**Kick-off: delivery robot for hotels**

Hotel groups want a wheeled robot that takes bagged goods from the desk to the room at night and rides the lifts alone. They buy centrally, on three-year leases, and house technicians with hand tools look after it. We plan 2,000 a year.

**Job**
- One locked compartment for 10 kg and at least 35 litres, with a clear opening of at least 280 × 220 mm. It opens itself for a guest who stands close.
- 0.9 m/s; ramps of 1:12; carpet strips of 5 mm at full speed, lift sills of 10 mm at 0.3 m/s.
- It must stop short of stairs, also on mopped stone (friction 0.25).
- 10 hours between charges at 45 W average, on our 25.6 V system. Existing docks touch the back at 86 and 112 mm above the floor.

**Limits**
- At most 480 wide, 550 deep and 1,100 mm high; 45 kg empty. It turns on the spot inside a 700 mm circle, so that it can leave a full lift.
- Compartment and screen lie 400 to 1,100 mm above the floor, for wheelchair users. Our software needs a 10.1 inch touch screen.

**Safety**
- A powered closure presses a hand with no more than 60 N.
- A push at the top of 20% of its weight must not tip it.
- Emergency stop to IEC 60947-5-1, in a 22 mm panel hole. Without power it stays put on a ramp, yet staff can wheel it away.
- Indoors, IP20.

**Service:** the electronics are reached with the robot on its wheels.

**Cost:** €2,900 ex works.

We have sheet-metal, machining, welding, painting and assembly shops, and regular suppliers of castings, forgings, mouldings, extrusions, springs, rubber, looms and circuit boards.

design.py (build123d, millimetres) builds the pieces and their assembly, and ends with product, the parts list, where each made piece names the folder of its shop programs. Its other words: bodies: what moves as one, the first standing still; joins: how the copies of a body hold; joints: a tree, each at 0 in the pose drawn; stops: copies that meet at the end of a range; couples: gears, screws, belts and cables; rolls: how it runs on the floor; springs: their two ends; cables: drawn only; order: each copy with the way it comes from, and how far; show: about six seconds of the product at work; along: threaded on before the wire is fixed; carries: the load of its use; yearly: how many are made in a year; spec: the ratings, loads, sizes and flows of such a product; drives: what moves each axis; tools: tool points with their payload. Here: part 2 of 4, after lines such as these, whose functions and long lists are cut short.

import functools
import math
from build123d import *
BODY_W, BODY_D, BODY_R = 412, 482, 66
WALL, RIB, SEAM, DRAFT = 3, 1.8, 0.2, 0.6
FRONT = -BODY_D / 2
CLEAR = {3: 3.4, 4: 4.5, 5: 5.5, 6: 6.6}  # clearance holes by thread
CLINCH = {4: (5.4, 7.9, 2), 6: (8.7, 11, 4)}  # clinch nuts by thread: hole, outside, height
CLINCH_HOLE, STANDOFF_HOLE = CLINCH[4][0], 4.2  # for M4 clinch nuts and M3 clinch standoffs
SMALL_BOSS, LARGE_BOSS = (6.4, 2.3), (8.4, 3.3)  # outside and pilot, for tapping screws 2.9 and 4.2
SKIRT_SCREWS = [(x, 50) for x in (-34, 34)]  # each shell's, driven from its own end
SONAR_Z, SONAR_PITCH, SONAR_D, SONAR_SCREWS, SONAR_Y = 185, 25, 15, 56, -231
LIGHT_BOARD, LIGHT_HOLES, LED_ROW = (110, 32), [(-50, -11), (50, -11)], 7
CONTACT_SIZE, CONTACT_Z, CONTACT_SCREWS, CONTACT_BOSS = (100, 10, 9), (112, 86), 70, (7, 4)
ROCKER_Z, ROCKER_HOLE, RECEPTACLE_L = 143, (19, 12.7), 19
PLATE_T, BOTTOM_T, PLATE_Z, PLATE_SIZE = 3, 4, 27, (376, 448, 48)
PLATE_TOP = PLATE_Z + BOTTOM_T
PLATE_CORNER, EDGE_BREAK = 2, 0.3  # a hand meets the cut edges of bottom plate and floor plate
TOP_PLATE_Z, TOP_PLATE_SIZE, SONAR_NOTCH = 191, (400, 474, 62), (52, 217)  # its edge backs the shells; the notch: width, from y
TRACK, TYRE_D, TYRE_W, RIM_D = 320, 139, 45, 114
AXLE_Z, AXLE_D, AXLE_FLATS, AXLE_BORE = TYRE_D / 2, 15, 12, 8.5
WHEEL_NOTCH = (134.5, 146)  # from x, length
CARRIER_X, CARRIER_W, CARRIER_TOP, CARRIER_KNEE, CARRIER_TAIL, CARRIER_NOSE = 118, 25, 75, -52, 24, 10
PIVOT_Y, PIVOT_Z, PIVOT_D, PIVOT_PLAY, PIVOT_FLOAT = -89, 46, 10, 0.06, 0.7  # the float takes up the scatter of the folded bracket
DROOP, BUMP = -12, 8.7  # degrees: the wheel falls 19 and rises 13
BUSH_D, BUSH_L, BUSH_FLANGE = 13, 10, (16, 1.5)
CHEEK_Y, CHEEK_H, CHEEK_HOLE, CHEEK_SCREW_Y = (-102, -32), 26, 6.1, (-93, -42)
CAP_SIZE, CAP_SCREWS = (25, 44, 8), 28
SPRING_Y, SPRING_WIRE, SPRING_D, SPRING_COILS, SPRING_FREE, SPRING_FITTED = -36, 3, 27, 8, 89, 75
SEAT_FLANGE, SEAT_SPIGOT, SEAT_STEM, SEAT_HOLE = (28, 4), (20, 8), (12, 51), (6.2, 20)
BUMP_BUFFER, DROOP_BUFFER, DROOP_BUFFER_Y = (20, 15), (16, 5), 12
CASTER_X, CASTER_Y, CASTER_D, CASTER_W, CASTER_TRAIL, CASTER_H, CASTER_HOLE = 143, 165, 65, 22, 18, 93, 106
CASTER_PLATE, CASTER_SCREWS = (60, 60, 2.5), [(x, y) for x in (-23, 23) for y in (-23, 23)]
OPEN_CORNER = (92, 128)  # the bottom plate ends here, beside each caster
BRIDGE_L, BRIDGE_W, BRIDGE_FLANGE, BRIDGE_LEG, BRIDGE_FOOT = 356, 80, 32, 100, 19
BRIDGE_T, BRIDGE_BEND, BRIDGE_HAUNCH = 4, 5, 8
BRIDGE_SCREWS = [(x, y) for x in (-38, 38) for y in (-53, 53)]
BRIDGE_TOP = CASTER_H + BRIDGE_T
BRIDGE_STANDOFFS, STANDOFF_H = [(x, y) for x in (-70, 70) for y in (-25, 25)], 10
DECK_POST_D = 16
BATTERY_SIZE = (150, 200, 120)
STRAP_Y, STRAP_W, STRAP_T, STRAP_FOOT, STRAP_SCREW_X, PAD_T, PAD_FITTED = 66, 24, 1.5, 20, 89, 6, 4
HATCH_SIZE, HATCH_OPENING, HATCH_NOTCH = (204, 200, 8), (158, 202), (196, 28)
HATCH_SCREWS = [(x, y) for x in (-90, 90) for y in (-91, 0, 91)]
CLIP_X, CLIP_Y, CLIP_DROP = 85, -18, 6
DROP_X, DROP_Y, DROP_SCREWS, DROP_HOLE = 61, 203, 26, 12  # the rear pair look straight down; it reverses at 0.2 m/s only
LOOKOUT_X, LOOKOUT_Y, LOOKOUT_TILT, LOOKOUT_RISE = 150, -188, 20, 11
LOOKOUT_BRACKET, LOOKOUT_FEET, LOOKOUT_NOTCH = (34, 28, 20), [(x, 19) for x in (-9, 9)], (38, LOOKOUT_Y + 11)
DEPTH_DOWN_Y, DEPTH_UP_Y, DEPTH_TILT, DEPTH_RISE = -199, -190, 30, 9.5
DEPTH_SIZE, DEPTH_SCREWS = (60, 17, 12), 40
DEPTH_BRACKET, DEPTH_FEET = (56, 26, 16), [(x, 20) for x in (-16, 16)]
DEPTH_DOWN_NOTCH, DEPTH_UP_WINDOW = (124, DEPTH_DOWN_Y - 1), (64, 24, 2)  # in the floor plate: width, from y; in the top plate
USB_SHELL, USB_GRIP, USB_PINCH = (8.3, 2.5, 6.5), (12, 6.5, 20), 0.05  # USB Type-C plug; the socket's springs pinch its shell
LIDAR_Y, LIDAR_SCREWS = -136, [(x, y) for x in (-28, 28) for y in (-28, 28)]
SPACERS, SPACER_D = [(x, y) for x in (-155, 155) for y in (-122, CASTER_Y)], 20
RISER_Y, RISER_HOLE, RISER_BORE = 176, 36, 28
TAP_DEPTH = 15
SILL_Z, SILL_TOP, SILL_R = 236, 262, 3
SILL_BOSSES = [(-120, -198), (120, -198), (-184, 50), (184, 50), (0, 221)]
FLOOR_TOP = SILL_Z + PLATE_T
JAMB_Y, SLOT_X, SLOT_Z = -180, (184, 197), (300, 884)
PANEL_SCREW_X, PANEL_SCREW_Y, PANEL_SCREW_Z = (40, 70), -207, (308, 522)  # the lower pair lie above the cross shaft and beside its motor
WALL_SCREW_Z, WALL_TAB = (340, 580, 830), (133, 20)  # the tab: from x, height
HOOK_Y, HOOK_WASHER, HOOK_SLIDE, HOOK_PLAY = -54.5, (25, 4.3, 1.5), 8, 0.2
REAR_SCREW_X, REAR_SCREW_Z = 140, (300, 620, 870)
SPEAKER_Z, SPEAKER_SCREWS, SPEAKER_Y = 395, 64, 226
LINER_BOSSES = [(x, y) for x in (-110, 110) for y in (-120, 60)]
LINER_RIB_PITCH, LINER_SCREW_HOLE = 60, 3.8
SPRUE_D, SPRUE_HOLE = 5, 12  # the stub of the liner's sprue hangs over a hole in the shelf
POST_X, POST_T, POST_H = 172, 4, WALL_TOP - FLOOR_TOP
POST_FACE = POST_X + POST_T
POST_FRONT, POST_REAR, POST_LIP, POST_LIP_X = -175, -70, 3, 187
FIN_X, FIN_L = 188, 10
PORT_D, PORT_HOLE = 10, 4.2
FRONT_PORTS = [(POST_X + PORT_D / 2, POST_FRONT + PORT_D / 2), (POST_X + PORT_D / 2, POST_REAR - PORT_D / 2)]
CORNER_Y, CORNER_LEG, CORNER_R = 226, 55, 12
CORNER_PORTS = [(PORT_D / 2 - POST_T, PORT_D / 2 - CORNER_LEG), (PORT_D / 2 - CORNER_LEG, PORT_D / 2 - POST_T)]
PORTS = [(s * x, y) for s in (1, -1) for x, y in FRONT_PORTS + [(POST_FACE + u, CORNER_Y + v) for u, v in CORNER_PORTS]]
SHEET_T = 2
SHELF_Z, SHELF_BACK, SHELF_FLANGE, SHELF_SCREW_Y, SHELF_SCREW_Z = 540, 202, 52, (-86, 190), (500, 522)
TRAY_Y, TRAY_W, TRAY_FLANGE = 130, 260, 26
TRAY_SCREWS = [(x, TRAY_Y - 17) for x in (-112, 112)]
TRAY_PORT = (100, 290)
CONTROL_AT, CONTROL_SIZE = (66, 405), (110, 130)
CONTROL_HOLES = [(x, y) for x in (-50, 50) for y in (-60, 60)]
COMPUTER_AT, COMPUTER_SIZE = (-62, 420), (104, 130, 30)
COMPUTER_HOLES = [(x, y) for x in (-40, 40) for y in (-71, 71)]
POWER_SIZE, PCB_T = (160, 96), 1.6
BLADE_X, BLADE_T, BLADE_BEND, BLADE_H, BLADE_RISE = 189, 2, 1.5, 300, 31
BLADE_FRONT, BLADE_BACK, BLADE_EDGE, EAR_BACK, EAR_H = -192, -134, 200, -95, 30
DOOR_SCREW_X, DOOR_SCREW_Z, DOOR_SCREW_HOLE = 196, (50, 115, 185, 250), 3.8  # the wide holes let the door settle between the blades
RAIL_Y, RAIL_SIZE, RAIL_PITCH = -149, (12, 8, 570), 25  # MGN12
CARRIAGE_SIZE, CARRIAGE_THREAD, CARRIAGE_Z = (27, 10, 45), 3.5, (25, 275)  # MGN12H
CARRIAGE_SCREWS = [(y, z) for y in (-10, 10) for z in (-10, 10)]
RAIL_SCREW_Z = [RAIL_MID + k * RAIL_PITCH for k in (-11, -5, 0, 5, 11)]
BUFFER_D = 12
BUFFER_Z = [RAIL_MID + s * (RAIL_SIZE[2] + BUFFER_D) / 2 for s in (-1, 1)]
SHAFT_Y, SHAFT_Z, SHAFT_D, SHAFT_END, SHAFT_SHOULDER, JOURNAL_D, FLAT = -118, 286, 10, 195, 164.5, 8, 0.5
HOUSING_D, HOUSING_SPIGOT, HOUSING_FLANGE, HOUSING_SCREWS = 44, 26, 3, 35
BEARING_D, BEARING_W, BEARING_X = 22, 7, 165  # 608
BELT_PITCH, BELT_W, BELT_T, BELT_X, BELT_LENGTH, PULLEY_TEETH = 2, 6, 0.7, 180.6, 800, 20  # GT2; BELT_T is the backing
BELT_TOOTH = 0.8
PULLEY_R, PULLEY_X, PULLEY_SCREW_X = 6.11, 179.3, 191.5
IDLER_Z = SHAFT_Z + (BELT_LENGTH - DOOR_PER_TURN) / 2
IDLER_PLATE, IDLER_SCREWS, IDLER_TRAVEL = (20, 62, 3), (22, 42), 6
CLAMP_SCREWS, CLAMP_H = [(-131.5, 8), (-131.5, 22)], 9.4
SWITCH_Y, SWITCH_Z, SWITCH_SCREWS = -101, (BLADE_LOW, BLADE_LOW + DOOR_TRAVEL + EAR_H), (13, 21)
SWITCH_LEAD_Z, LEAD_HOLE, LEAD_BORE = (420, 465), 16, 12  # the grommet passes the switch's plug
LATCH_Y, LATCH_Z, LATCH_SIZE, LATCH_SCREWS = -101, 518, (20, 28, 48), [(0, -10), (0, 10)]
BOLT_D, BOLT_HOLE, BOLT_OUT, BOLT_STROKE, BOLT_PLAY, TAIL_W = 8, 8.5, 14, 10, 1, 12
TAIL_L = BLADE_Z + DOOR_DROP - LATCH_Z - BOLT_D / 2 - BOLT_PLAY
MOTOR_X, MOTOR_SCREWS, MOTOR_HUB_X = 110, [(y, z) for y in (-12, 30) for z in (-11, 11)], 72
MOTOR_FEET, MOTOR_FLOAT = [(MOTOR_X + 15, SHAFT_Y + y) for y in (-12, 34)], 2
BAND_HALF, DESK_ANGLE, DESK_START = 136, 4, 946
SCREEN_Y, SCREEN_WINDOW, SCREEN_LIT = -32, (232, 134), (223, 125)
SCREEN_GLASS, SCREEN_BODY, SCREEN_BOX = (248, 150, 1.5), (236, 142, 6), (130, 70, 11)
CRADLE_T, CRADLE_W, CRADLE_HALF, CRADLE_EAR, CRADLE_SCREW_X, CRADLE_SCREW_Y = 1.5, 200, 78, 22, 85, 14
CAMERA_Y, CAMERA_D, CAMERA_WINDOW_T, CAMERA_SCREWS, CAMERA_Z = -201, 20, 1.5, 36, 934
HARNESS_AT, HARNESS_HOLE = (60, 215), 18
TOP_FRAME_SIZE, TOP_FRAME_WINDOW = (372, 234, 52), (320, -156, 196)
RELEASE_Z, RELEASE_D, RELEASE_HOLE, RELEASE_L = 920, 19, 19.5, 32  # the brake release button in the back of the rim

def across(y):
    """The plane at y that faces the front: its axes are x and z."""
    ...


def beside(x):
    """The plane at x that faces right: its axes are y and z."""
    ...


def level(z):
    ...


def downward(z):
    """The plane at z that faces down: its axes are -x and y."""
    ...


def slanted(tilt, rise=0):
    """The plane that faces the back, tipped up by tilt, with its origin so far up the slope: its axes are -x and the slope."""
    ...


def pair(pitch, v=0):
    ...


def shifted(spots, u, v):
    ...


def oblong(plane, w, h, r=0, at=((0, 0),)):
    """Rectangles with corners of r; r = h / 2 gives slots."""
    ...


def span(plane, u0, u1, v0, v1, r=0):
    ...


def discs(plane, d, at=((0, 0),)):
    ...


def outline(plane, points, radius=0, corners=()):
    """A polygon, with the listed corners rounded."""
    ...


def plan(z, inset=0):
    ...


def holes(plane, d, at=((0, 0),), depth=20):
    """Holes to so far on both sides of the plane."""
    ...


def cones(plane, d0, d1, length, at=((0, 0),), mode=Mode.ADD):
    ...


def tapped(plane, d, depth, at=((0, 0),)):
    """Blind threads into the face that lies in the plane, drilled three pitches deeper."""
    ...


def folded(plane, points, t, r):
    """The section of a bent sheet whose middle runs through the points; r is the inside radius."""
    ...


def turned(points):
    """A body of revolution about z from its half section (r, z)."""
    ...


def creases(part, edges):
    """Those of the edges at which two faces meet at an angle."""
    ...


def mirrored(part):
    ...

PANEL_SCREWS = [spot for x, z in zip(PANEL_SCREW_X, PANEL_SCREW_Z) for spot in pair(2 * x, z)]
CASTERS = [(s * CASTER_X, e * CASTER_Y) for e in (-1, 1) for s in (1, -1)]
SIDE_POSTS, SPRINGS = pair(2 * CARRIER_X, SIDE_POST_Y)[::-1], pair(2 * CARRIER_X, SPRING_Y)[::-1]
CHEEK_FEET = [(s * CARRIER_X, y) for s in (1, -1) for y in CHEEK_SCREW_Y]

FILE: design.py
BRIDGE_FEET = [spot for e in (-1, 1) for spot in shifted(BRIDGE_SCREWS, 0, e * CASTER_Y)]
CASTER_FEET = [spot for x, y in CASTERS for spot in shifted(CASTER_SCREWS, x, y)]
# the outer screws of each caster go into two deck posts, the inner ones into lock nuts
DECK_POSTS, CASTER_NUTS = [(x, y) for x, y in CASTER_FEET if abs(x) > CASTER_X], [(x, y) for x, y in CASTER_FEET if abs(x) < CASTER_X]
STRAP_FEET = [spot for e in (-1, 1) for spot in pair(2 * STRAP_SCREW_X, e * STRAP_Y)]
DROP_FEET = [(s * DROP_X, DROP_Y + e * DROP_SCREWS / 2) for s in (1, -1) for e in (-1, 1)]
PLATE_THREADS = {4: BRIDGE_FEET + HATCH_SCREWS, 3: DROP_FEET}


def make_bottom_plate():
    with BuildPart() as plate:
        extrude(oblong(level(0), *PLATE_SIZE), amount=BOTTOM_T)
        holes(level(0), CASTER_HOLE, CASTERS)
        corners = [(s * (OPEN_CORNER[0] + CASTER_HOLE / 2), e * (OPEN_CORNER[1] + CASTER_HOLE / 2)) for s in (1, -1) for e in (1, -1)]
        extrude(oblong(level(0), CASTER_HOLE, CASTER_HOLE, 0, corners), amount=BOTTOM_T, mode=Mode.SUBTRACT)
        extrude(oblong(level(0), 100, WHEEL_NOTCH[1], 6, pair(2 * WHEEL_NOTCH[0] + 100)), amount=BOTTOM_T, mode=Mode.SUBTRACT)
        # the battery and its straps pass through from below
        extrude(oblong(level(0), *HATCH_OPENING, 4), amount=BOTTOM_T, mode=Mode.SUBTRACT)
        extrude(oblong(level(0), *HATCH_NOTCH, 4, [(0, -STRAP_Y), (0, STRAP_Y)]), amount=BOTTOM_T, mode=Mode.SUBTRACT)
        fillet(creases(plate.part, plate.edges().filter_by(Axis.Z)), PLATE_CORNER)
        holes(level(0), CLEAR[6], SIDE_POSTS)
        holes(level(0), CLEAR[5], CHEEK_FEET)
        holes(level(0), DROP_HOLE, pair(2 * DROP_X, DROP_Y))
        for d, spots in PLATE_THREADS.items():
            holes(level(0), d, spots)
    return plate.part


def make_battery_hatch():
    """The battery is strapped to it, and comes out with it from below."""
    with BuildPart() as hatch:
        extrude(oblong(level(0), *HATCH_SIZE), amount=PLATE_T)
        holes(level(0), CLEAR[4], HATCH_SCREWS + STRAP_FEET)
    return hatch.part


BRIDGE_HOLES = {CLEAR[6]: shifted(CASTER_SCREWS, -CASTER_X, 0) + shifted(CASTER_SCREWS, CASTER_X, 0), STANDOFF_HOLE: BRIDGE_STANDOFFS}


def make_caster_bridge():
    """A hat in the middle, a deep channel over the two casters, whose plates reach nearly to its flanges. z = 0 is under its feet."""
    mid, top, toe = (BRIDGE_W - BRIDGE_T) / 2, BRIDGE_TOP - PLATE_TOP, BRIDGE_W / 2 + BRIDGE_FOOT
    low, high = BRIDGE_T / 2, top - BRIDGE_T / 2
    with BuildPart() as bridge:
        extrude(folded(beside(0), [(-toe, low), (-mid, low), (-mid, high), (mid, high), (mid, low), (toe, low)], BRIDGE_T, BRIDGE_BEND), amount=BRIDGE_L / 2, both=True)
        extrude(oblong(across(0), BRIDGE_L, 2 * (top - BRIDGE_FLANGE), BRIDGE_HAUNCH, pair(BRIDGE_L + BRIDGE_LEG)), amount=toe, both=True, mode=Mode.SUBTRACT)
        for d, spots in BRIDGE_HOLES.items():
            holes(level(top), d, spots, 5)
        holes(level(0), CLEAR[4], BRIDGE_SCREWS, 5)
        holes(across(0), CLINCH_HOLE, shifted(SKIRT_SCREWS, 0, -PLATE_TOP), toe)
    return bridge.part


def spacer(d, length):
    """A turned post, tapped M6 at both ends; a short one is tapped through."""
    with BuildPart() as post:
        extrude(discs(level(0), d), amount=length)
        chamfer(post.edges().filter_by(GeomType.CIRCLE), 0.5)
        if length < 3 * TAP_DEPTH:
            holes(level(0), 6, depth=length)
        else:
            tapped(level(length), 6, TAP_DEPTH)
            tapped(downward(0), 6, TAP_DEPTH)
    return post.part


DECK_POST_H, SIDE_POST_H, SPACER_H = TOP_PLATE_Z - BRIDGE_TOP, TOP_PLATE_Z - PLATE_TOP, SILL_Z - TOP_PLATE_Z - PLATE_T


def make_deck_post():
    return spacer(DECK_POST_D, DECK_POST_H)


def make_body_spacer():
    return spacer(SPACER_D, SPACER_H)


def make_side_post():
    return spacer(DECK_POST_D, SIDE_POST_H)


SLEEVE_L, SLEEVE_BORE = CARRIER_W + 2 * BUSH_FLANGE[1] + PIVOT_FLOAT, 6.1


def make_pivot_bracket():
    """A channel whose cheeks the pivot's bolt draws against the sleeve. z = 0 is its underside."""
    side, mid, (y0, y1) = (SLEEVE_L + PLATE_T) / 2, PLATE_T / 2, CHEEK_Y
    with BuildPart() as bracket:
        extrude(folded(across(y0), [(-side, CHEEK_H), (-side, mid), (side, mid), (side, CHEEK_H)], PLATE_T, PLATE_T), amount=y0 - y1)
        fillet(bracket.edges().filter_by(Axis.X).group_by(Axis.Z)[-1], 8)
        holes(beside(0), CHEEK_HOLE, [(PIVOT_Y, PIVOT_Z - PLATE_TOP)], SLEEVE_L)
        holes(level(0), 5, [(0, y) for y in CHEEK_SCREW_Y], PLATE_T)
    return bracket.part


def make_pivot_sleeve():
    with BuildPart() as sleeve:
        extrude(discs(level(0), PIVOT_D - PIVOT_PLAY), amount=SLEEVE_L)
        chamfer(sleeve.edges().filter_by(GeomType.CIRCLE), 0.3)
        holes(level(0), SLEEVE_BORE, depth=SLEEVE_L)
    return sleeve.part


def seat_half():
    """The outline (r, z) from the end of the stem up to the flange's top."""
    (flange, t), (spigot, short), (stem, long) = SEAT_FLANGE, SEAT_SPIGOT, SEAT_STEM
    return [(stem / 2 - 0.5, -long), (stem / 2, 0.5 - long), (stem / 2, -short), (spigot / 2 - 1, -short), (spigot / 2, 1 - short), (spigot / 2, 0), (flange / 2, 0), (flange / 2, t)]


def make_spring_seat():
    """z = 0 lies on the spring. A screw through the top plate pushes it down, once the deck is on; its stem is the bump stop."""
    (d, depth), top = SEAT_HOLE, SEAT_FLANGE[1]
    with BuildPart() as seat:
        turned([(0, -SEAT_STEM[1]), *seat_half(), (0, top)])
        extrude(discs(level(top), d), amount=-depth, mode=Mode.SUBTRACT)
        cones(level(top - 0.8), d, d + 1.6, 0.8, mode=Mode.SUBTRACT)
    return seat.part


def make_wheel_spring():
    with BuildPart() as spring:
        extrude(discs(level(0), SPRING_D), amount=SPRING_FITTED)
        holes(level(0), SPRING_D - 2 * SPRING_WIRE, depth=SPRING_FITTED)
    return spring.part


AXLE_SEAT, AXLE_SLOT = AXLE_Z - AXLE_FLATS / 2, AXLE_D + 0.1
CAP_Z, CAP_HOLES, BUFFER_THREAD = AXLE_Z + AXLE_FLATS / 2, [(0, y) for y, _ in pair(CAP_SCREWS)], 12
SEAT_Z = CARRIER_TOP + SPRING_FITTED


def carrier_side():
    """The arm from the side, as (y, z). Its underside lies level at full droop."""
    pivot, rise = Vector(PIVOT_Y, PIVOT_Z), math.radians(-DROOP)
    chin = pivot + Vector(math.sin(rise), -math.cos(rise)) * CARRIER_NOSE
    knee = Vector(CARRIER_KNEE, CARRIER_TOP)
    brow = math.atan2(knee.Y - pivot.Y, knee.X - pivot.X) + math.acos(CARRIER_NOSE / (knee - pivot).length)
    brow = pivot + Vector(math.cos(brow), math.sin(brow)) * CARRIER_NOSE
    with BuildSketch() as side:
        with BuildLine():
            Polyline(chin, (CARRIER_TAIL, chin.Y + (CARRIER_TAIL - chin.X) * math.tan(rise)), (CARRIER_TAIL, CARRIER_TOP), knee, brow)
            ThreePointArc(brow, pivot - (CARRIER_NOSE, 0), chin)
        make_face()
    return side.sketch


def make_wheel_carrier():
    """A trailing arm, the same on both sides; x = 0 is its middle. The axle lies on one flat in the slot and stands 0.5 proud, so that the cap squeezes it."""
    pivot = [(PIVOT_Y, PIVOT_Z)]
    with BuildPart() as carrier:
        extrude(beside(0) * carrier_side(), amount=CARRIER_W / 2, both=True)
        extrude(oblong(level(AXLE_SEAT), CARRIER_W, AXLE_SLOT), amount=AXLE_D, mode=Mode.SUBTRACT)
        holes(beside(0), BUSH_D, pivot)
        cones(beside(CARRIER_W / 2 - 0.4), BUSH_D, BUSH_D + 0.8, 0.4, pivot, Mode.SUBTRACT)
        cones(beside(-CARRIER_W / 2), BUSH_D + 0.8, BUSH_D, 0.4, pivot, Mode.SUBTRACT)
        holes(level(CARRIER_TOP), 5, CAP_HOLES, CARRIER_W)
        tapped(level(CARRIER_TOP), 6, BUFFER_THREAD, [(0, SPRING_Y)])
    return carrier.part


def make_axle_cap():
    with BuildPart() as cap:
        extrude(oblong(level(0), *CAP_SIZE[:2], 4), amount=CAP_SIZE[2])
        holes(level(0), CLEAR[5], CAP_HOLES)
    return cap.part


def make_battery_strap():
    mid, low, high = BATTERY_SIZE[0] / 2 + 0.5 + STRAP_T / 2, STRAP_T / 2, BATTERY_SIZE[2] + PAD_FITTED + STRAP_T / 2
    toe = mid + STRAP_FOOT
    with BuildPart() as strap:
        extrude(folded(across(0), [(-toe, low), (-mid, low), (-mid, high), (mid, high), (mid, low), (toe, low)], STRAP_T, STRAP_T), amount=STRAP_W / 2, both=True)
        holes(level(0), CLINCH_HOLE, pair(2 * STRAP_SCREW_X), 5)
    return strap.part


def make_battery_pad():
    with BuildPart() as pad:
        extrude(oblong(level(0), BATTERY_SIZE[0] - 20, STRAP_W - 2, 2), amount=PAD_T)
    return pad.part


DEPTH_DOWN_FEET, DEPTH_UP_FEET = shifted(DEPTH_FEET, 0, DEPTH_DOWN_Y), [(x, DEPTH_UP_Y - y) for x, y in DEPTH_FEET]


def make_top_plate():
    with BuildPart() as plate:
        extrude(oblong(level(0), *TOP_PLATE_SIZE), amount=PLATE_T)
        w, y = SONAR_NOTCH
        extrude(oblong(level(0), w, w, 2, [(0, e * (y + w / 2)) for e in (-1, 1)]), amount=PLATE_T, mode=Mode.SUBTRACT)
        holes(level(0), CLEAR[6], SIDE_POSTS + DECK_POSTS + SPACERS)
        holes(level(0), CLINCH[6][0], SPRINGS)
        holes(level(0), CLEAR[3], shifted(LIDAR_SCREWS, 0, LIDAR_Y) + DEPTH_UP_FEET)
        extrude(oblong(level(0), *DEPTH_UP_WINDOW, [(0, DEPTH_UP_Y - 1)]), amount=PLATE_T, mode=Mode.SUBTRACT)
        holes(level(0), RISER_HOLE, [(0, RISER_Y)])
    return plate.part


def angle_bracket(size, tilt):
    """A foot toward the back and a slanted face; the origin is where their middles meet."""
    w, foot, face = size
    tip = slanted(tilt, face).origin
    extrude(folded(beside(0), [(foot, 0), (0, 0), (tip.Y, tip.Z)], SHEET_T, SHEET_T), amount=w / 2, both=True)


DEPTH_FACE, LOOKOUT_FACE = slanted(DEPTH_TILT, DEPTH_RISE), slanted(LOOKOUT_TILT, LOOKOUT_RISE)


def make_camera_bracket():
    """A camera on the outside of its face looks down; with the bracket turned round, one on the inside looks up."""
    with BuildPart() as bracket:
        angle_bracket(DEPTH_BRACKET, DEPTH_TILT)
        holes(DEPTH_FACE, CLEAR[3], pair(DEPTH_SCREWS), SHEET_T)
        holes(level(0), 3, DEPTH_FEET, SHEET_T)
    return bracket.part


def make_sensor_bracket():
    with BuildPart() as bracket:
        angle_bracket(LOOKOUT_BRACKET, LOOKOUT_TILT)
        holes(LOOKOUT_FACE, 3, pair(DROP_SCREWS), SHEET_T)
        holes(LOOKOUT_FACE, DROP_HOLE, depth=SHEET_T)
        holes(level(0), CLEAR[4], LOOKOUT_FEET, SHEET_T)
    return bracket.part


CONTACT_THREAD = 6


def make_charge_contact():
    """Two screws hold it to the shell. Its boss passes through the wall, so that the terminal is clamped on brass alone."""
    length, w, h = CONTACT_SIZE
    with BuildPart() as contact:
        extrude(oblong(level(0), length, w, w / 2), amount=h)
        chamfer(contact.edges().group_by(Axis.Z)[-1], 1)
        extrude(discs(downward(0), CONTACT_BOSS[0]), amount=CONTACT_BOSS[1])
        tapped(downward(0), 3, CONTACT_THREAD, pair(CONTACT_SCREWS))
        tapped(downward(-CONTACT_BOSS[1]), 3, CONTACT_THREAD)
    return contact.part


# ---------------------------------------------------------------- frame


LOOKOUT_SCREWS = [spot for s in (1, -1) for spot in shifted(LOOKOUT_FEET, s * LOOKOUT_X, LOOKOUT_Y)]


def make_floor_plate():
    with BuildPart() as plate:
        extrude(plan(0, WALL + 0.5), amount=PLATE_T)
        for x, (w, y) in ((-LOOKOUT_X, LOOKOUT_NOTCH), (0, DEPTH_DOWN_NOTCH), (LOOKOUT_X, LOOKOUT_NOTCH)):
            extrude(span(level(0), x - w / 2, x + w / 2, FRONT, y, 2), amount=PLATE_T, mode=Mode.SUBTRACT)
        fillet(plate.edges().filter_by(Axis.Z).sort_by(Axis.Y)[:6], 2)
        holes(level(0), CLEAR[3], DEPTH_DOWN_FEET)
        holes(level(0), CLEAR[6], SPACERS)
        holes(level(0), CLEAR[5], PORTS)
        holes(level(0), CLEAR[4], SILL_BOSSES)
        holes(level(0), CLINCH_HOLE, TRAY_SCREWS + MOTOR_FEET + LOOKOUT_SCREWS)
        holes(level(0), RISER_HOLE, [(0, RISER_Y)])
    return plate.part


def front_section():
    """A channel with a screw port in each corner. Its front lip is the dark edge of the door's slot; the side wall hooks behind its fin."""
    port, (y0, y1) = POST_X + PORT_D, (POST_FRONT, POST_REAR)
    corners = [(POST_X, y0), (POST_LIP_X, y0), (POST_LIP_X, y0 + POST_LIP), (port, y0 + POST_LIP), (port, y0 + PORT_D), (POST_FACE, y0 + PORT_D),
               (POST_FACE, y1 - PORT_D), (port, y1 - PORT_D), (port, y1 - POST_LIP),
               (FIN_X + POST_LIP, y1 - POST_LIP), (FIN_X + POST_LIP, y1 + FIN_L), (FIN_X, y1 + FIN_L), (FIN_X, y1), (POST_X, y1)]
    with BuildSketch() as section:
        add(outline(level(0), corners, 1, range(len(corners))))
        add(discs(level(0), PORT_HOLE, FRONT_PORTS), mode=Mode.SUBTRACT)
    return section.sketch


def rear_section():
    """An angle with a screw port at the end of each leg; the origin is its outer corner."""
    out, end = PORT_D - POST_T, -CORNER_LEG
    leg = [(0, end + PORT_D), (out, end + PORT_D), (out, end), (-POST_T, end)]
    corners = [(0, 0)] + leg + [(-POST_T, -POST_T)] + [(y, x) for x, y in leg[::-1]]
    with BuildSketch() as section:
        add(outline(level(0), corners, 1, (1, 2, 3, 4, 6, 7, 8, 9)))
        fillet(section.vertices().sort_by_distance((0, 0, 0))[0], CORNER_R)
        fillet(section.vertices().sort_by_distance((-POST_T, -POST_T, 0))[0], CORNER_R - POST_T)
        add(discs(level(0), PORT_HOLE, CORNER_PORTS), mode=Mode.SUBTRACT)
    return section.sketch


SWITCH_FEET = [(SWITCH_Y, z + way * d) for z, way in zip(SWITCH_Z, (1, -1)) for d in SWITCH_SCREWS]
HOUSING_FEET = [(SHAFT_Y + y, SHAFT_Z) for y, _ in pair(HOUSING_SCREWS)]
IDLER_FEET = [(SHAFT_Y, IDLER_Z + z) for z in IDLER_SCREWS]
LATCH_AT, LATCH_FEET = [(LATCH_Y, LATCH_Z)], shifted(LATCH_SCREWS, LATCH_Y, LATCH_Z)
# holes through the web of a front post, as (y, z) from its foot
WEB_THREADS = {3: shifted([(RAIL_Y, z) for z in RAIL_SCREW_Z] + SWITCH_FEET, 0, -FLOOR_TOP),
               4: shifted([(RAIL_Y, z) for z in BUFFER_Z] + HOUSING_FEET + IDLER_FEET, 0, -FLOOR_TOP)}
WEB_HOLES = {CLEAR[4]: [(SHELF_SCREW_Y[0], z - FLOOR_TOP) for z in SHELF_SCREW_Z],
             CLEAR[3]: shifted(LATCH_FEET, 0, -FLOOR_TOP), BOLT_HOLE: shifted(LATCH_AT, 0, -FLOOR_TOP)}
WEB_BORES = {HOUSING_SPIGOT: [(SHAFT_Y, SHAFT_Z - FLOOR_TOP)],
             LEAD_HOLE: shifted([(SWITCH_Y, z) for z in SWITCH_LEAD_Z] + [(SHAFT_Y, IDLER_Z)], 0, -FLOOR_TOP)}  # the last one clears the idler's nut
# holes through each leg of a rear post, as (from the corner, from its foot)
LEG_THREADS = [(REAR_SCREW_X - POST_FACE, z - FLOOR_TOP) for z in sorted(REAR_SCREW_Z + WALL_SCREW_Z)]
LEG_HOLES = shifted([(SHELF_SCREW_Y[1], z) for z in SHELF_SCREW_Z], -CORNER_Y, -FLOOR_TOP)


def port_threads(ports):
    for z in (0, POST_H):
        holes(level(z), 5, ports, TAP_DEPTH)


@functools.cache
def make_right_post():
    with BuildPart() as post:
        extrude(front_section(), amount=POST_H)
        port_threads(FRONT_PORTS)
        for d, spots in (*WEB_THREADS.items(), *WEB_HOLES.items(), *WEB_BORES.items()):
            holes(beside(POST_X), d, spots, POST_T)
    return post.part


def make_left_post():
    return mirrored(make_right_post())


def make_rear_post():
    """Both legs have all holes, so one piece serves both corners."""
    with BuildPart() as post:
        extrude(rear_section(), amount=POST_H)
        port_threads(CORNER_PORTS)
        for leg in (beside(0), across(0)):
            holes(leg, CLEAR[4], LEG_HOLES, POST_T)
            holes(leg, 4, LEG_THREADS, POST_T)
    return post.part


SHELF_SCREWS = [(y, z) for y in SHELF_SCREW_Y for z in SHELF_SCREW_Z]


def make_shelf():
    """z = 0 is its top."""
    side, nose, mid, start = POST_X - SHEET_T / 2, PANEL_SCREW_Y + SHEET_T / 2, -SHEET_T / 2, POST_FRONT + PORT_D
    with BuildPart() as shelf:
        extrude(folded(across(start), [(-side, -SHELF_FLANGE), (-side, mid), (side, mid), (side, -SHELF_FLANGE)], SHEET_T, SHEET_T), amount=start - SHELF_BACK)
        extrude(folded(beside(0), [(nose, -30), (nose, mid), (start, mid)], SHEET_T, SHEET_T), amount=140, both=True)
        holes(level(0), LINER_SCREW_HOLE, LINER_BOSSES, 5)
        holes(level(0), SPRUE_HOLE, depth=5)
        holes(level(0), CLEAR[4], TRAY_SCREWS, 5)
        holes(beside(0), CLINCH_HOLE, shifted(SHELF_SCREWS, 0, -SHELF_Z), BODY_W)
        holes(beside(-side), CLEAR[3], shifted(LATCH_FEET, 0, -SHELF_Z), 5)
        holes(beside(-side), BOLT_HOLE + 1, shifted(LATCH_AT, 0, -SHELF_Z), 5)
        holes(across(nose), CLEAR[4], shifted(PANEL_SCREWS[2:], 0, -SHELF_Z), 5)
    return shelf.part


TRAY_TOP = SHELF_Z - SHEET_T
CONTROL_FEET, COMPUTER_FEET = shifted(CONTROL_HOLES, *CONTROL_AT), shifted(COMPUTER_HOLES, *COMPUTER_AT)


def make_board_tray():
    """It carries controller and computer, and braces the frame across. y = 0 is its back, z = 0 its foot."""
    h, mid = TRAY_TOP - FLOOR_TOP, SHEET_T / 2
    with BuildPart() as tray:
        extrude(folded(beside(0), [(-TRAY_FLANGE, mid), (-mid, mid), (-mid, h - mid), (-TRAY_FLANGE, h - mid)], SHEET_T, SHEET_T), amount=TRAY_W / 2, both=True)
        holes(level(0), CLEAR[4], shifted(TRAY_SCREWS, 0, -TRAY_Y), 5)
        holes(level(h), CLINCH_HOLE, shifted(TRAY_SCREWS, 0, -TRAY_Y), 5)
        holes(across(0), STANDOFF_HOLE, shifted(CONTROL_FEET + COMPUTER_FEET, 0, -FLOOR_TOP), 5)
        holes(across(0), RISER_HOLE, shifted([TRAY_PORT], 0, -FLOOR_TOP), 5)
    return tray.part


def make_top_frame():
    w, back, r = TOP_FRAME_SIZE
    half, y0, y1 = TOP_FRAME_WINDOW[0] / 2, *TOP_FRAME_WINDOW[1:]
    with BuildPart() as frame:
        extrude(span(level(0), -w / 2, w / 2, JAMB_Y + 2, back), amount=SHEET_T)
        uprights = frame.edges().filter_by(Axis.Z).group_by(Axis.Y)
        fillet(uprights[1], r)
        fillet(uprights[0], 4)
        extrude(span(level(0), -half, half, y0, y1, 10), amount=SHEET_T, mode=Mode.SUBTRACT)
        holes(level(0), CLEAR[5], PORTS)
        holes(level(0), HARNESS_HOLE + 4, [HARNESS_AT])
    return frame.part


def make_screen_cradle():
    """The middle lies on the screen's back, z = 0; the ears are bent level for the cover's bosses."""
    mid, a = -CRADLE_T / 2, math.radians(DESK_ANGLE)
    ear = Vector(math.cos(a), -math.sin(a)) * CRADLE_EAR
    ends = [Vector(s * CRADLE_HALF, mid) for s in (-1, 1)]
    with BuildPart() as cradle:
        extrude(folded(beside(0), [ends[0] - ear, *ends, ends[1] + ear], CRADLE_T, CRADLE_T), amount=CRADLE_W / 2, both=True)
        extrude(oblong(level(0), SCREEN_BOX[0] + 20, SCREEN_BOX[1] + 40, 8), amount=-5, mode=Mode.SUBTRACT)
        for s in (-1, 1):
            on_ear = Plane((0, s * CRADLE_HALF, 0), x_dir=(1, 0, 0), z_dir=(0, math.sin(a), math.cos(a)))
            holes(on_ear, CLEAR[3], pair(2 * CRADLE_SCREW_X, s * CRADLE_SCREW_Y), 5)
    return cradle.part


# ---------------------------------------------------------------- door drive

BLADE_SCREWS = [(RAIL_Y + y, mid + z) for mid in CARRIAGE_Z for y, z in CARRIAGE_SCREWS]

@functools.cache
def make_right_blade():
    """It joins the door to two carriages and the belt; its ear trips the end switches. z = 0 is its foot."""
    x, y = BLADE_X + BLADE_T / 2, BLADE_FRONT + BLADE_T / 2
    with BuildPart() as blade:
        extrude(folded(level(0), [(x, EAR_BACK), (x, y), (BLADE_EDGE, y)], BLADE_T, BLADE_BEND), amount=BLADE_H)
        extrude(span(beside(x), BLADE_BACK, 0, EAR_H, 2 * BLADE_H, 4), amount=2, both=True, mode=Mode.SUBTRACT)
        holes(beside(x), CLEAR[3], BLADE_SCREWS + CLAMP_SCREWS, 2)
        holes(across(y), DOOR_SCREW_HOLE, [(DOOR_SCREW_X, z) for z in DOOR_SCREW_Z], 2)
    return blade.part


def make_left_blade():
    """It has a tail as well, which stands over the latch's bolt when the door is shut."""
    with BuildPart() as blade:
        add(mirrored(make_right_blade()))
        extrude(span(beside(-BLADE_X), LATCH_Y - TAIL_W / 2, LATCH_Y + TAIL_W / 2, -TAIL_L, 0), amount=-BLADE_T)
    return blade.part


def make_belt_clamp():
    """The belt's teeth key into the toothed jaw. z = 0 lies on the blade, x = 0 over the cross shaft."""
    back, teeth, jaw = -PULLEY_R - BELT_T, -PULLEY_R, 2.2
    screws = [(y - SHAFT_Y, z - EAR_H / 2) for y, z in CLAMP_SCREWS]
    with BuildPart() as clamp:
        extrude(span(level(0), -17, -2.5, -EAR_H / 2, EAR_H / 2, 1), amount=jaw, taper=2 * DRAFT)
        extrude(span(level(jaw), back - jaw, back, 1 - EAR_H / 2, EAR_H / 2 - 1), amount=CLAMP_H - jaw, taper=DRAFT)
        extrude(span(level(jaw), teeth + BELT_TOOTH, teeth + BELT_TOOTH + jaw, 1 - EAR_H / 2, EAR_H / 2 - 1), amount=CLAMP_H - jaw, taper=DRAFT)
        extrude(oblong(level(jaw), 2 * BELT_TOOTH + 0.4, BELT_TOOTH, BELT_TOOTH / 2, [(teeth + BELT_TOOTH + 0.2, k * BELT_PITCH) for k in range(-6, 7)]), amount=CLAMP_H - jaw)
        cones(level(jaw), SMALL_BOSS[0] - 0.2, SMALL_BOSS[0] - 0.4, CLAMP_H - jaw, screws)
        extrude(oblong(level(jaw), 2.4, RIB, 0, [(back - jaw - 0.6, y) for _, y in screws]), amount=CLAMP_H - jaw)
        cones(level(0), SMALL_BOSS[1] - 0.1, SMALL_BOSS[1] + 0.1, CLAMP_H, screws, Mode.SUBTRACT)
    return clamp.part


SHAFT_FLATS = [(-SHAFT_END, -SHAFT_END + 7, JOURNAL_D), (MOTOR_HUB_X - 5, MOTOR_HUB_X + 5, SHAFT_D), (SHAFT_END - 7, SHAFT_END, JOURNAL_D)]
# the outer rings are set in retaining compound, and the right inner ring, which locates the shaft. The left one is a slip fit:
# with the pulleys off, the right housing draws the shaft out of it and out of the motor
SHAFT_PLAY, BEARING_BOND, PULLEY_PLAY = 0.04, 0.03, 0.04
BEARING_SEAT = BEARING_X + BEARING_W + 1


def shaft_half():
    """The outline (r, x) from the middle to one end: shoulder, bearing seat, pulley seat."""
    r, seat, end = (SHAFT_D - SHAFT_PLAY) / 2, (JOURNAL_D - BEARING_BOND) / 2, (JOURNAL_D - PULLEY_PLAY) / 2
    return [(r, SHAFT_SHOULDER - 0.3), (r - 0.3, SHAFT_SHOULDER), (seat, SHAFT_SHOULDER), (seat, BEARING_SEAT), (end, BEARING_SEAT + 0.5), (end, SHAFT_END - 0.5), (end - 0.5, SHAFT_END), (0, SHAFT_END)]


def make_cross_shaft():
    """Along x, with flats on top for three set screws."""
    half = [(x, r) for r, x in shaft_half()]
    with BuildPart() as shaft:
        revolve(outline(level(0), [(-x, r) for x, r in half[::-1]] + half), Axis.X)
        for x0, x1, d in SHAFT_FLATS:
            extrude(span(level(d / 2 - FLAT), x0, x1, -d, d), amount=d, mode=Mode.SUBTRACT)
    return shaft.part


HOUSING_DEPTH, HOUSING_THROAT, SPIGOT_PLAY = POST_FACE - BEARING_X, 18, 0.06


def make_bearing_housing():
    """z = 0 lies on the post; the spigot points to -z and holds a 608 bearing."""
    spigot, seat, throat, deep = (HOUSING_SPIGOT - SPIGOT_PLAY) / 2, (BEARING_D + BEARING_BOND) / 2, HOUSING_THROAT / 2, -HOUSING_DEPTH
    with BuildPart() as housing:
        turned([(throat, HOUSING_FLANGE), (HOUSING_D / 2, HOUSING_FLANGE), (HOUSING_D / 2, 0), (spigot, 0), (spigot, deep + 0.5), (spigot - 0.5, deep),
                (seat + 0.4, deep), (seat, deep + 0.4), (seat, deep + BEARING_W), (throat, deep + BEARING_W)])
        holes(level(0), CLEAR[4], pair(HOUSING_SCREWS), HOUSING_FLANGE)
    return housing.part


def make_idler_plate():
    """It carries the idler at its origin, and slides in its slots to tension the belt."""
    w, h, t = IDLER_PLATE
    with BuildPart() as plate:
        extrude(span(level(0), -w / 2, w / 2, -w / 2, h - w / 2, 3), amount=t)
        holes(level(0), CLEAR[5])
        extrude(oblong(level(0), CLEAR[4], CLEAR[4] + IDLER_TRAVEL, CLEAR[4] / 2, [(0, z) for z in IDLER_SCREWS]), amount=t, mode=Mode.SUBTRACT)
    return plate.part


def make_motor_bracket():
    """Its slots let the gearbox settle on the shaft. x = 0 lies on the gearbox, y = 0 under the shaft, z = 0 on the floor plate."""
    mid, axis, slot = SHEET_T / 2, SHAFT_Z - FLOOR_TOP, (CLEAR[4], CLEAR[4] + MOTOR_FLOAT, CLEAR[4] / 2)
    with BuildPart() as bracket:
        extrude(folded(across(-24), [(mid, axis + 22), (mid, mid), (26, mid)], SHEET_T, SHEET_T), amount=-68)
        holes(beside(0), 16, [(0, axis)], 5)
        extrude(oblong(beside(0), *slot, shifted(MOTOR_SCREWS, 0, axis)), amount=SHEET_T, mode=Mode.SUBTRACT)
        extrude(oblong(level(0), *slot, shifted(MOTOR_FEET, -MOTOR_X, -SHAFT_Y)), amount=SHEET_T, mode=Mode.SUBTRACT)
    return bracket.part


# ---------------------------------------------------------------- circuit boards


def bare_board(size, mounts):
    with BuildPart() as board:
        extrude(oblong(level(0), *size, 2), amount=PCB_T)
        holes(level(0), 3.2, mounts)
    return board.part


def make_power_board():
    return bare_board(POWER_SIZE, BRIDGE_STANDOFFS)


def make_control_board():
    return bare_board(CONTROL_SIZE, CONTROL_HOLES)


def make_light_board():
    return bare_board(LIGHT_BOARD, LIGHT_HOLES)



HUB_BEARING, HUB_BEARING_Z, AXLE_END = (AXLE_D, 32, 9), 12.5, CARRIER_X - CARRIER_W / 2 - TRACK / 2  # 6002
BRAKE_D, BRAKE_Z, BRAKE_GAP, HUB_COVER_Z = 64, (-3, 10.5), 0.3, 15


def make_hub_stator():
    """Hollow axle with its flats, a stack of 24 wound teeth, and the encoder's board. z points outboard from the tyre's middle."""
    with BuildPart() as stator:
        r, end = AXLE_D / 2, HUB_BEARING_Z + HUB_BEARING[2]
        turned([(0, end), (r, end), (r, HUB_BEARING_Z), (10, HUB_BEARING_Z), (10, BRAKE_Z[0]), (33, BRAKE_Z[0]), (33, 10), (47, 10), (47, -10), (33, -10), (33, -6), (10, -6),
                (10, -8), (22, -8), (22, -9.6), (10, -9.6), (10, -HUB_BEARING_Z), (r, -HUB_BEARING_Z), (r, AXLE_END), (AXLE_BORE / 2, AXLE_END), (AXLE_BORE / 2, -5), (0, -5)])
        with PolarLocations(43, 24):
            Box(12, 3, 30, mode=Mode.SUBTRACT)
        with PolarLocations(40, 24, 7.5):
            Box(9, 7, 26)
        extrude(oblong(level(AXLE_END), AXLE_D, 4, 0, [(0, s * (AXLE_FLATS / 2 + 2)) for s in (1, -1)]), amount=CARRIER_W + 1, mode=Mode.SUBTRACT)
    return stator.part


def make_hub_rotor():
    """The rim with its 20 magnets and both side covers."""
    rim, side, seat = RIM_D / 2, TYRE_W / 2, HUB_BEARING[1] / 2
    cover = [(rim, side - 2), (50, side - 2), (46, side - 4), (24, side - 4), (20, side + 0.5), (9, side + 0.5), (9, side - 1), (seat, side - 1), (seat, HUB_BEARING_Z), (19, HUB_BEARING_Z), (22, HUB_COVER_Z), (50.5, HUB_COVER_Z)]
    with BuildPart() as rotor:
        turned(cover + [(r, -z) for r, z in cover[::-1]])
        extrude(discs(level(side - 0.5), 20), amount=1)
        with PolarLocations(49.2, 20):
            Box(3, 12, 20)
        with Locations(level(side - 2), level(2 - side)):
            with PolarLocations(53.5, 6):
                Cylinder(2.5, 2)
    return rotor.part


def make_hub_brake():
    """Magnet, springs and armature: without current they press on the disc."""
    return ring(BRAKE_D, 20, BRAKE_Z[1] - BRAKE_Z[0])


def make_hub_brake_disc():
    return ring(BRAKE_D, 46, HUB_COVER_Z - BRAKE_Z[1] - BRAKE_GAP)


def make_hub_bearing():
    with BuildPart() as bearing:
        extrude(discs(level(0), HUB_BEARING[1]), amount=HUB_BEARING[2])
        holes(level(0), AXLE_D + 0.05)
    return bearing.part


def make_tyre():
    r, side = TYRE_D / 2, TYRE_W / 2
    with BuildPart() as tyre:
        revolve(outline(Plane.XZ, [(RIM_D / 2, -side), (r, -side), (r, side), (RIM_D / 2, side)], 8, (1, 2)), Axis.Z)
        revolve(oblong(Plane.XZ, 4, 2.5, 0, [(r, z) for z in (-7, 7)]), Axis.Z, mode=Mode.SUBTRACT)
    return tyre.part


def make_caster_plate():
    """The top plate with its ball race and king pin; z = 0 is the floor."""
    h, under = CASTER_H, CASTER_H - CASTER_PLATE[2]
    with BuildPart() as plate:
        block(level(under), *CASTER_PLATE, 6)
        turned([(0, under), (21, under), (21, h - 4), (6, h - 4), (6, h - 10), (13, h - 10), (13, h - 13), (0, h - 13)])
        holes(level(h), CLEAR[6], CASTER_SCREWS)
    return plate.part


def make_caster_fork():
    crown, axle = CASTER_H - 10, CASTER_D / 2
    cheek = [(-15, crown + 1), (-12, axle + 18), (CASTER_TRAIL - 4, axle - 11), (CASTER_TRAIL + 12, axle - 3), (15, crown + 1)]
    with BuildPart() as fork:
        extrude(discs(level(crown + 0.05), 45), amount=5.9)
        holes(level(crown), 12.1)
        for x in (CASTER_W / 2 + 2.5, -CASTER_W / 2 - 4.5):
            extrude(outline(beside(x), cheek, 6, (1, 2, 3)), amount=2)
        extrude(discs(beside(0), 8, [(CASTER_TRAIL, axle)]), amount=CASTER_W / 2 + 7, both=True)
    return fork.part


def make_caster_wheel():
    r, side = CASTER_D / 2, CASTER_W / 2
    half = [(4.05, side + 2.3), (9, side + 2.3), (9, side - 4), (r - 9, side - 4), (r - 8, side), (r, side)]
    with BuildPart() as wheel:
        revolve(outline(Plane.XZ, half + [(a, -z) for a, z in half[::-1]], 5, (5, 6)), Axis.Z)
    return wheel.part


def ring(outside, bore, h):
    with BuildPart() as part:
        extrude(discs(level(0), outside), amount=h)
        holes(level(0), bore, depth=h)
    return part.part


def make_pivot_bush():
    """z = 0 lies on the arm, under the flange."""
    (flange, t), r, bore = BUSH_FLANGE, BUSH_D / 2 + 0.02, PIVOT_D / 2
    with BuildPart() as bush:
        turned([(bore, t), (flange / 2, t), (flange / 2, 0), (r, 0), (r, t - BUSH_L), (bore, t - BUSH_L)])
    return bush.part


def make_bump_buffer():
    d, h = BUMP_BUFFER
    with BuildPart() as buffer:
        turned([(0, -10), (3, -10), (3, 0), (d / 2, 0), (d / 2, h), (0, h)])
    return buffer.part


def make_droop_buffer():
    with BuildPart() as buffer:
        extrude(discs(level(0), DROOP_BUFFER[0]), amount=-DROOP_BUFFER[1], taper=15)
    return buffer.part


def make_hook_washer():
    return ring(*HOOK_WASHER)


def make_grommet(t, inside=RISER_BORE, groove=RISER_HOLE, lip=2):
    bore, hole = inside / 2, groove / 2
    with BuildPart() as grommet:
        turned([(bore, -2), (hole + lip, -2), (hole + lip, 0), (hole, 0), (hole, t), (hole + lip, t), (hole + lip / 2, t + 2), (bore, t + 2)])
    return grommet.part


def block(plane, w, h, t, r=0, at=((0, 0),)):
    extrude(oblong(plane, w, h, r, at), amount=t)


def make_cable_clip():
    """z = 0 is its adhesive face; the lead runs along y."""
    with BuildPart() as clip:
        block(level(0), 18, 18, 1.8, 2)
        extrude(discs(across(0), 9.4, [(0, CLIP_DROP)]), amount=5, both=True)
        holes(across(0), 6.2, [(0, CLIP_DROP)], 6)
        extrude(oblong(level(CLIP_DROP), 4.4, 12), amount=CLIP_DROP, mode=Mode.SUBTRACT)
    return clip.part


BATTERY_SOCKETS = {"power": (-50, 86), "bus": (-67, 86)}
DRIVER_SOCKETS = {"power": (50, 26), "bus": (59, -10), "right": (25, 26), "left": (-25, 26)}
DRIVER_H, SOCKET_H = 28, 5


def make_battery():
    with BuildPart() as pack:
        block(level(0), *BATTERY_SIZE, 6)
        fillet(pack.edges().group_by(Axis.Z)[-1], 4)
        block(level(BATTERY_SIZE[2]), 16, 9, SOCKET_H, 2, [BATTERY_SOCKETS["power"]])
        block(level(BATTERY_SIZE[2]), 6, 10, SOCKET_H, 0, [BATTERY_SOCKETS["bus"]])
    return pack.part


def make_wheel_driver():
    with BuildPart() as driver:
        block(level(0), 150, 90, 2, 3)
        block(level(2), 128, 90, DRIVER_H - 2, 2)
        holes(level(0), CLEAR[3], BRIDGE_STANDOFFS, 3)
        extrude(oblong(level(DRIVER_H), 4, 50, 0, [(8 * k, -14) for k in range(-6, 6)]), amount=-8, mode=Mode.SUBTRACT)
        block(level(DRIVER_H), 20, 12, SOCKET_H, 1, [DRIVER_SOCKETS[n] for n in ("power", "right", "left")])
        block(level(DRIVER_H), 6, 10, SOCKET_H, 0, [DRIVER_SOCKETS["bus"]])
    return driver.part


def make_drop_sensor():
    with BuildPart() as sensor:
        block(level(0), 14, DROP_SCREWS + 8, 3, 3)
        block(level(3), 14, 18, 8, 2)
        holes(level(0), CLEAR[3], [(0, y) for y, _ in pair(DROP_SCREWS)], 4)
        extrude(discs(level(0), DROP_HOLE - 2), amount=-2)
    return sensor.part


def make_scanner():
    with BuildPart() as scanner:
        block(level(0), 77, 77, 17, 14)
        turned([(0, 17), (35, 17), (34, 37), (32, 39), (0, 39)])
        block(across(38.5), 12, 7, -4, 0, [(0, 8)])
        holes(level(0), 3, LIDAR_SCREWS, 7)
    return scanner.part


def make_sonar():
    """z = 0 lies on its bosses; the two eyes point to +z."""
    with BuildPart() as sonar:
        block(level(0), SONAR_SCREWS + 8, 10, -2, 3)
        block(level(0), 46, 16, -10, 2)
        holes(level(0), CLEAR[3], pair(SONAR_SCREWS), 3)
        extrude(discs(level(0), SONAR_D, pair(SONAR_PITCH)), amount=11)
        block(level(-10), 10, 5, -2)
    return sonar.part


def make_stop_switch():
    with BuildPart() as switch:
        turned([(0, 4), (14.5, 4), (14.5, 0), (11, 0), (11, -14), (10, -14), (10, -32), (0, -32)])
        block(level(-32), 12, 6, -3)
    return switch.part


def make_stop_head():
    with BuildPart() as head:
        revolve(outline(Plane.XZ, [(0, 4), (8, 4), (8, 9), (16, 9), (16, 15), (0, 17)], 3, (4,)), Axis.Z)
    return head.part


def make_release_switch():
    """z = 0 lies on the rim; the button is flush in its bezel, so that a wall can't press it."""
    r = RELEASE_D / 2
    with BuildPart() as switch:
        turned([(0, -3), (7, -3), (7, 2), (r, 2), (r + 1.5, 1), (r + 1.5, 0), (r, 0), (r, -14), (r - 1, -14), (r - 1, 4 - RELEASE_L), (0, 4 - RELEASE_L)])
        block(level(4 - RELEASE_L), 12, 6, -4)
    return switch.part


def make_release_button():
    with BuildPart() as button:
        extrude(discs(level(-3), 13.9), amount=5)
        chamfer(button.edges().group_by(Axis.Z)[-1], 0.5)
    return button.part


def make_power_switch():
    with BuildPart() as switch:
        block(level(0), 21, 15, 2)
        block(level(0), *ROCKER_HOLE, -11)
        for s in (1, -1):
            side = s * ROCKER_HOLE[0] / 2
            extrude(outline(across(0), [(side - s, -WALL), (side + 0.5 * s, -WALL), (side, -WALL - 4), (side - s, -WALL - 4)]), amount=2.5, both=True)
        block(level(-11), 0.8, 4.8, -6.1, 0, pair(7))
        extrude(outline(across(0), [(-8.3, 2), (8.3, 2), (8.3, 5.1), (-8.3, 3.1)]), amount=5, both=True)
    return switch.part


def make_receptacle():
    """Its rolled edges grip a 4.8 x 0.8 tab of the rocker switch, DIN 46245; z = 0 is its mouth."""
    with BuildPart() as receptacle:
        block(level(0), 3.6, 7, -RECEPTACLE_L, 1)
        extrude(oblong(level(0), 0.75, 4.8), amount=-7, mode=Mode.SUBTRACT)
    return receptacle.part


def make_wave_washer():
    return ring(7, 3.2, 0.5)


def make_ring_terminal():
    with BuildPart() as terminal:
        extrude(discs(level(0), 7), amount=0.8)
        block(level(0), 6, 4, 0.8, 0, [(5, 0)])
        block(level(0), 7, 4.4, 4.4, 0, [(10, 0)])
        holes(level(0), 3.2)
    return terminal.part


def rail_section(plane, play=0.0):
    w, h = RAIL_SIZE[0] / 2 + play, RAIL_SIZE[1] + play
    side = [(w, 0), (w, 4.4 - play), (w - 1, 5 - play), (w - 1, 6 + play), (w, 6.6 + play), (w, h)]
    return outline(plane, side + [(-x, z) for x, z in side[::-1]])


def make_rail():
    """Along y; z = 0 lies on the post."""
    spots = [(0, k * RAIL_PITCH) for k in range(-11, 12)]
    with BuildPart() as rail:
        extrude(rail_section(across(0)), amount=RAIL_SIZE[2] / 2, both=True)
        holes(level(0), 3.5, spots)
        holes(level(RAIL_SIZE[1]), 6, spots, 4.5)
    return rail.part


def make_carriage():
    w, h, length = CARRIAGE_SIZE
    top = BLADE_X - POST_FACE
    with BuildPart() as carriage:
        block(level(top), w, length, -h, 1)
        extrude(rail_section(across(0), 0.03), amount=length, both=True, mode=Mode.SUBTRACT)
        holes(level(top), 3, CARRIAGE_SCREWS, CARRIAGE_THREAD)
    return carriage.part


def make_buffer():
    with BuildPart() as buffer:
        turned([(0, -5), (2, -5), (2, 0), (BUFFER_D / 2, 0), (BUFFER_D / 2, 10), (0, 10)])
    return buffer.part


PULLEY_W = 8.6


def toothed_wheel():
    """20 GT2 teeth between two flanges."""
    turned([(0, 0), (9, 0), (9, 0.8), (PULLEY_R, 0.8), (PULLEY_R, PULLEY_W - 0.8), (9, PULLEY_W - 0.8), (9, PULLEY_W), (0, PULLEY_W)])
    with Locations(level(PULLEY_W / 2)):
        with PolarLocations(PULLEY_R - 0.15, PULLEY_TEETH):
            Cylinder(0.6, PULLEY_W - 1.6, mode=Mode.SUBTRACT)


def make_pulley():
    with BuildPart() as pulley:
        toothed_wheel()
        extrude(discs(level(PULLEY_W), 16), amount=SHAFT_END - PULLEY_X - PULLEY_W)
        holes(level(0), JOURNAL_D)
        extrude(discs(across(0), 3, [(0, PULLEY_SCREW_X - PULLEY_X)]), amount=-10, mode=Mode.SUBTRACT)
    return pulley.part


def make_idler():
    with BuildPart() as idler:
        toothed_wheel()
        holes(level(0), 8.05)
    return idler.part


IDLER_SLEEVE = 9.6


def make_idler_sleeve():
    return ring(8, 5.05, IDLER_SLEEVE)


def make_belt():
    """A closed loop about the origin and a point up y."""
    # the backing only: its teeth lie in the grooves of pulleys and clamp
    centres = IDLER_Z - SHAFT_Z
    with BuildPart() as belt:
        for r, mode in ((PULLEY_R + BELT_T, Mode.ADD), (PULLEY_R, Mode.SUBTRACT)):
            extrude(oblong(level(0), 2 * r, centres + 2 * r, r, [(0, centres / 2)]), amount=BELT_W, mode=mode)
    return belt.part


def make_door_motor():
    """Gearbox, can and encoder; x = 0 is the mounting face, on the output's axis."""
    with BuildPart() as motor:
        extrude(span(beside(0), -20, 38, -20, 20, 4), amount=-32)
        extrude(discs(across(38), 31, [(-16, 0)]), amount=-57)
        extrude(discs(across(95), 26, [(-16, 0)]), amount=-13)
        block(across(108), 14, 6, -3, 0, [(-16, 0)])
        holes(beside(0), 14.1, depth=40)
        holes(beside(0), 4, MOTOR_SCREWS, 8)
    return motor.part


def make_motor_output():
    hub = MOTOR_HUB_X - MOTOR_X
    with BuildPart() as output:
        revolve(outline(level(0), [(0, SHAFT_D / 2), (0, 7), (-32.1, 7), (-32.1, 9.5), (hub - 6, 9.5), (hub - 6, SHAFT_D / 2)]), Axis.X)
        extrude(discs(level(0), 4, [(hub, 0)]), amount=12, mode=Mode.SUBTRACT)
    return output.part


LATCH_COLLAR = (12, -20, 3)  # diameter, z when drawn in, thickness


def make_latch():
    """A solenoid draws the bolt in, a spring throws it. z = 0 is its mounting face."""
    (w, h, length), (d, z, t) = LATCH_SIZE, LATCH_COLLAR
    with BuildPart() as latch:
        block(level(0), w, h, -length, 2)
        holes(level(0), BOLT_D + 0.1, depth=35)
        extrude(discs(level(z), d + 0.4), amount=BOLT_STROKE + t, mode=Mode.SUBTRACT)
        holes(level(0), 3, LATCH_SCREWS, 8)
    return latch.part


def make_latch_bolt():
    d, z, t = LATCH_COLLAR
    with BuildPart() as bolt:
        extrude(discs(level(BOLT_OUT), BOLT_D), amount=-LATCH_SIZE[2])
        chamfer(bolt.edges().group_by(Axis.Z)[-1], 0.5)
        extrude(discs(level(z), d), amount=t)
    return bolt.part


def make_end_switch():
    """It senses at its origin; its tail points up y."""
    with BuildPart() as switch:
        block(level(0), 10, 26, 4, 1, [(0, 13)])
        block(level(4), 10, 8, 7, 1, [(0, 4)])
        holes(level(0), CLEAR[3], [(0, y) for y in SWITCH_SCREWS], 5)
    return switch.part


COMPUTER_SOCKETS = {"scanner": (-32, -55), "speaker": (0, -55), "left antenna": (38, 55), "right antenna": (18, 55),
                    "power": (-42, -20), "link": (-42, 0), "screen": (-34, 55), "depth up": (-10, 55), "depth down": (32, -55)}


def make_computer():
    w, length, h = COMPUTER_SIZE
    with BuildPart() as computer:
        block(level(0), w, length, h, 4)
        block(level(0), w - 10, length + 22, 2, 4)
        holes(level(0), CLEAR[3], COMPUTER_HOLES, 3)
        extrude(oblong(level(h), 4, 84, 0, [(8 * k + 8, 0) for k in range(-4, 5)]), amount=-10, mode=Mode.SUBTRACT)
        block(level(h), 12, 7, 2, 0, COMPUTER_SOCKETS.values())
    return computer.part


def make_computer_fan():
    with BuildPart() as fan:
        block(level(0), 50, 50, 10, 4)
        holes(level(0), 47)
        extrude(discs(level(0), 20), amount=9)
        block(level(0), 48, 3, 1.5)
        with Locations(level(5.5)):
            with PolarLocations(15.5, 7):
                Box(13, 9, 0.8, rotation=(35, 0, 0))
    return fan.part


def make_speaker():
    """z = 0 lies on its bosses; it speaks toward +z."""
    with BuildPart() as speaker:
        block(level(0), SPEAKER_SCREWS + 10, 10, -2, 5)
        turned([(0, 3), (21, 10), (25, 10), (25, -2), (16, -8), (16, -18), (0, -18)])
        holes(level(0), CLEAR[3], pair(SPEAKER_SCREWS), 3)
    return speaker.part


USB_SOCKET = Plane((DEPTH_SIZE[0] / 2, 0, DEPTH_SIZE[2] / 2), x_dir=(0, 1, 0), z_dir=(1, 0, 0))


def make_depth_camera():
    """z = 0 is its back; it looks toward +z. Its socket is in one end, clear of the bracket."""
    w, h, t = DEPTH_SIZE
    wide, high = (size - USB_PINCH for size in USB_SHELL[:2])
    with BuildPart() as camera:
        block(level(0), w, h, t, 2.5)
        chamfer(camera.faces().filter_by(Plane.XY).edges(), 1)
        holes(level(t), 7, [(-20, 0), (0, 0), (20, 0)], 0.5)
        holes(level(0), 3, pair(DEPTH_SCREWS), 5)
        extrude(oblong(USB_SOCKET, wide, high, high / 2), amount=-USB_SHELL[2], mode=Mode.SUBTRACT)
    return camera.part


def make_usb_plug():
    """z = 0 lies on the socket's mouth."""
    w, h, length = USB_SHELL
    with BuildPart() as plug:
        block(level(0), *USB_GRIP, 2)
        block(level(0), w, h, -length, h / 2)
    return plug.part


def make_antenna():
    with BuildPart() as antenna:
        block(level(0), 100, 20, 1, 2)
        block(level(1), 8, 5, 3)
    return antenna.part


def make_screen():
    """Cover glass, display and its board's case; z = 0 is the glass's face."""
    with BuildPart() as screen:
        z = 0
        for w, h, t in (SCREEN_GLASS, SCREEN_BODY, SCREEN_BOX):
            block(level(z), w, h, -t, 3)
            z -= t
        extrude(oblong(level(0), SCREEN_LIT[0] + 2.4, SCREEN_LIT[1] + 2.4), amount=-1, mode=Mode.SUBTRACT)
    return screen.part


def make_screen_face():
    with BuildPart() as face:
        block(level(0), *SCREEN_LIT, -1)
    return face.part


def make_camera():
    """z = 0 lies under its bosses."""
    with BuildPart() as camera:
        block(level(0), CAMERA_SCREWS + 8, 28, -PCB_T, 2)
        holes(level(0), CLEAR[3], pair(CAMERA_SCREWS), 3)
        block(level(0), 18, 18, 5, 1)
        extrude(discs(level(5), 12), amount=7)
        block(level(-PCB_T), 10, 6, -5, 0, [(0, 11)])
    return camera.part
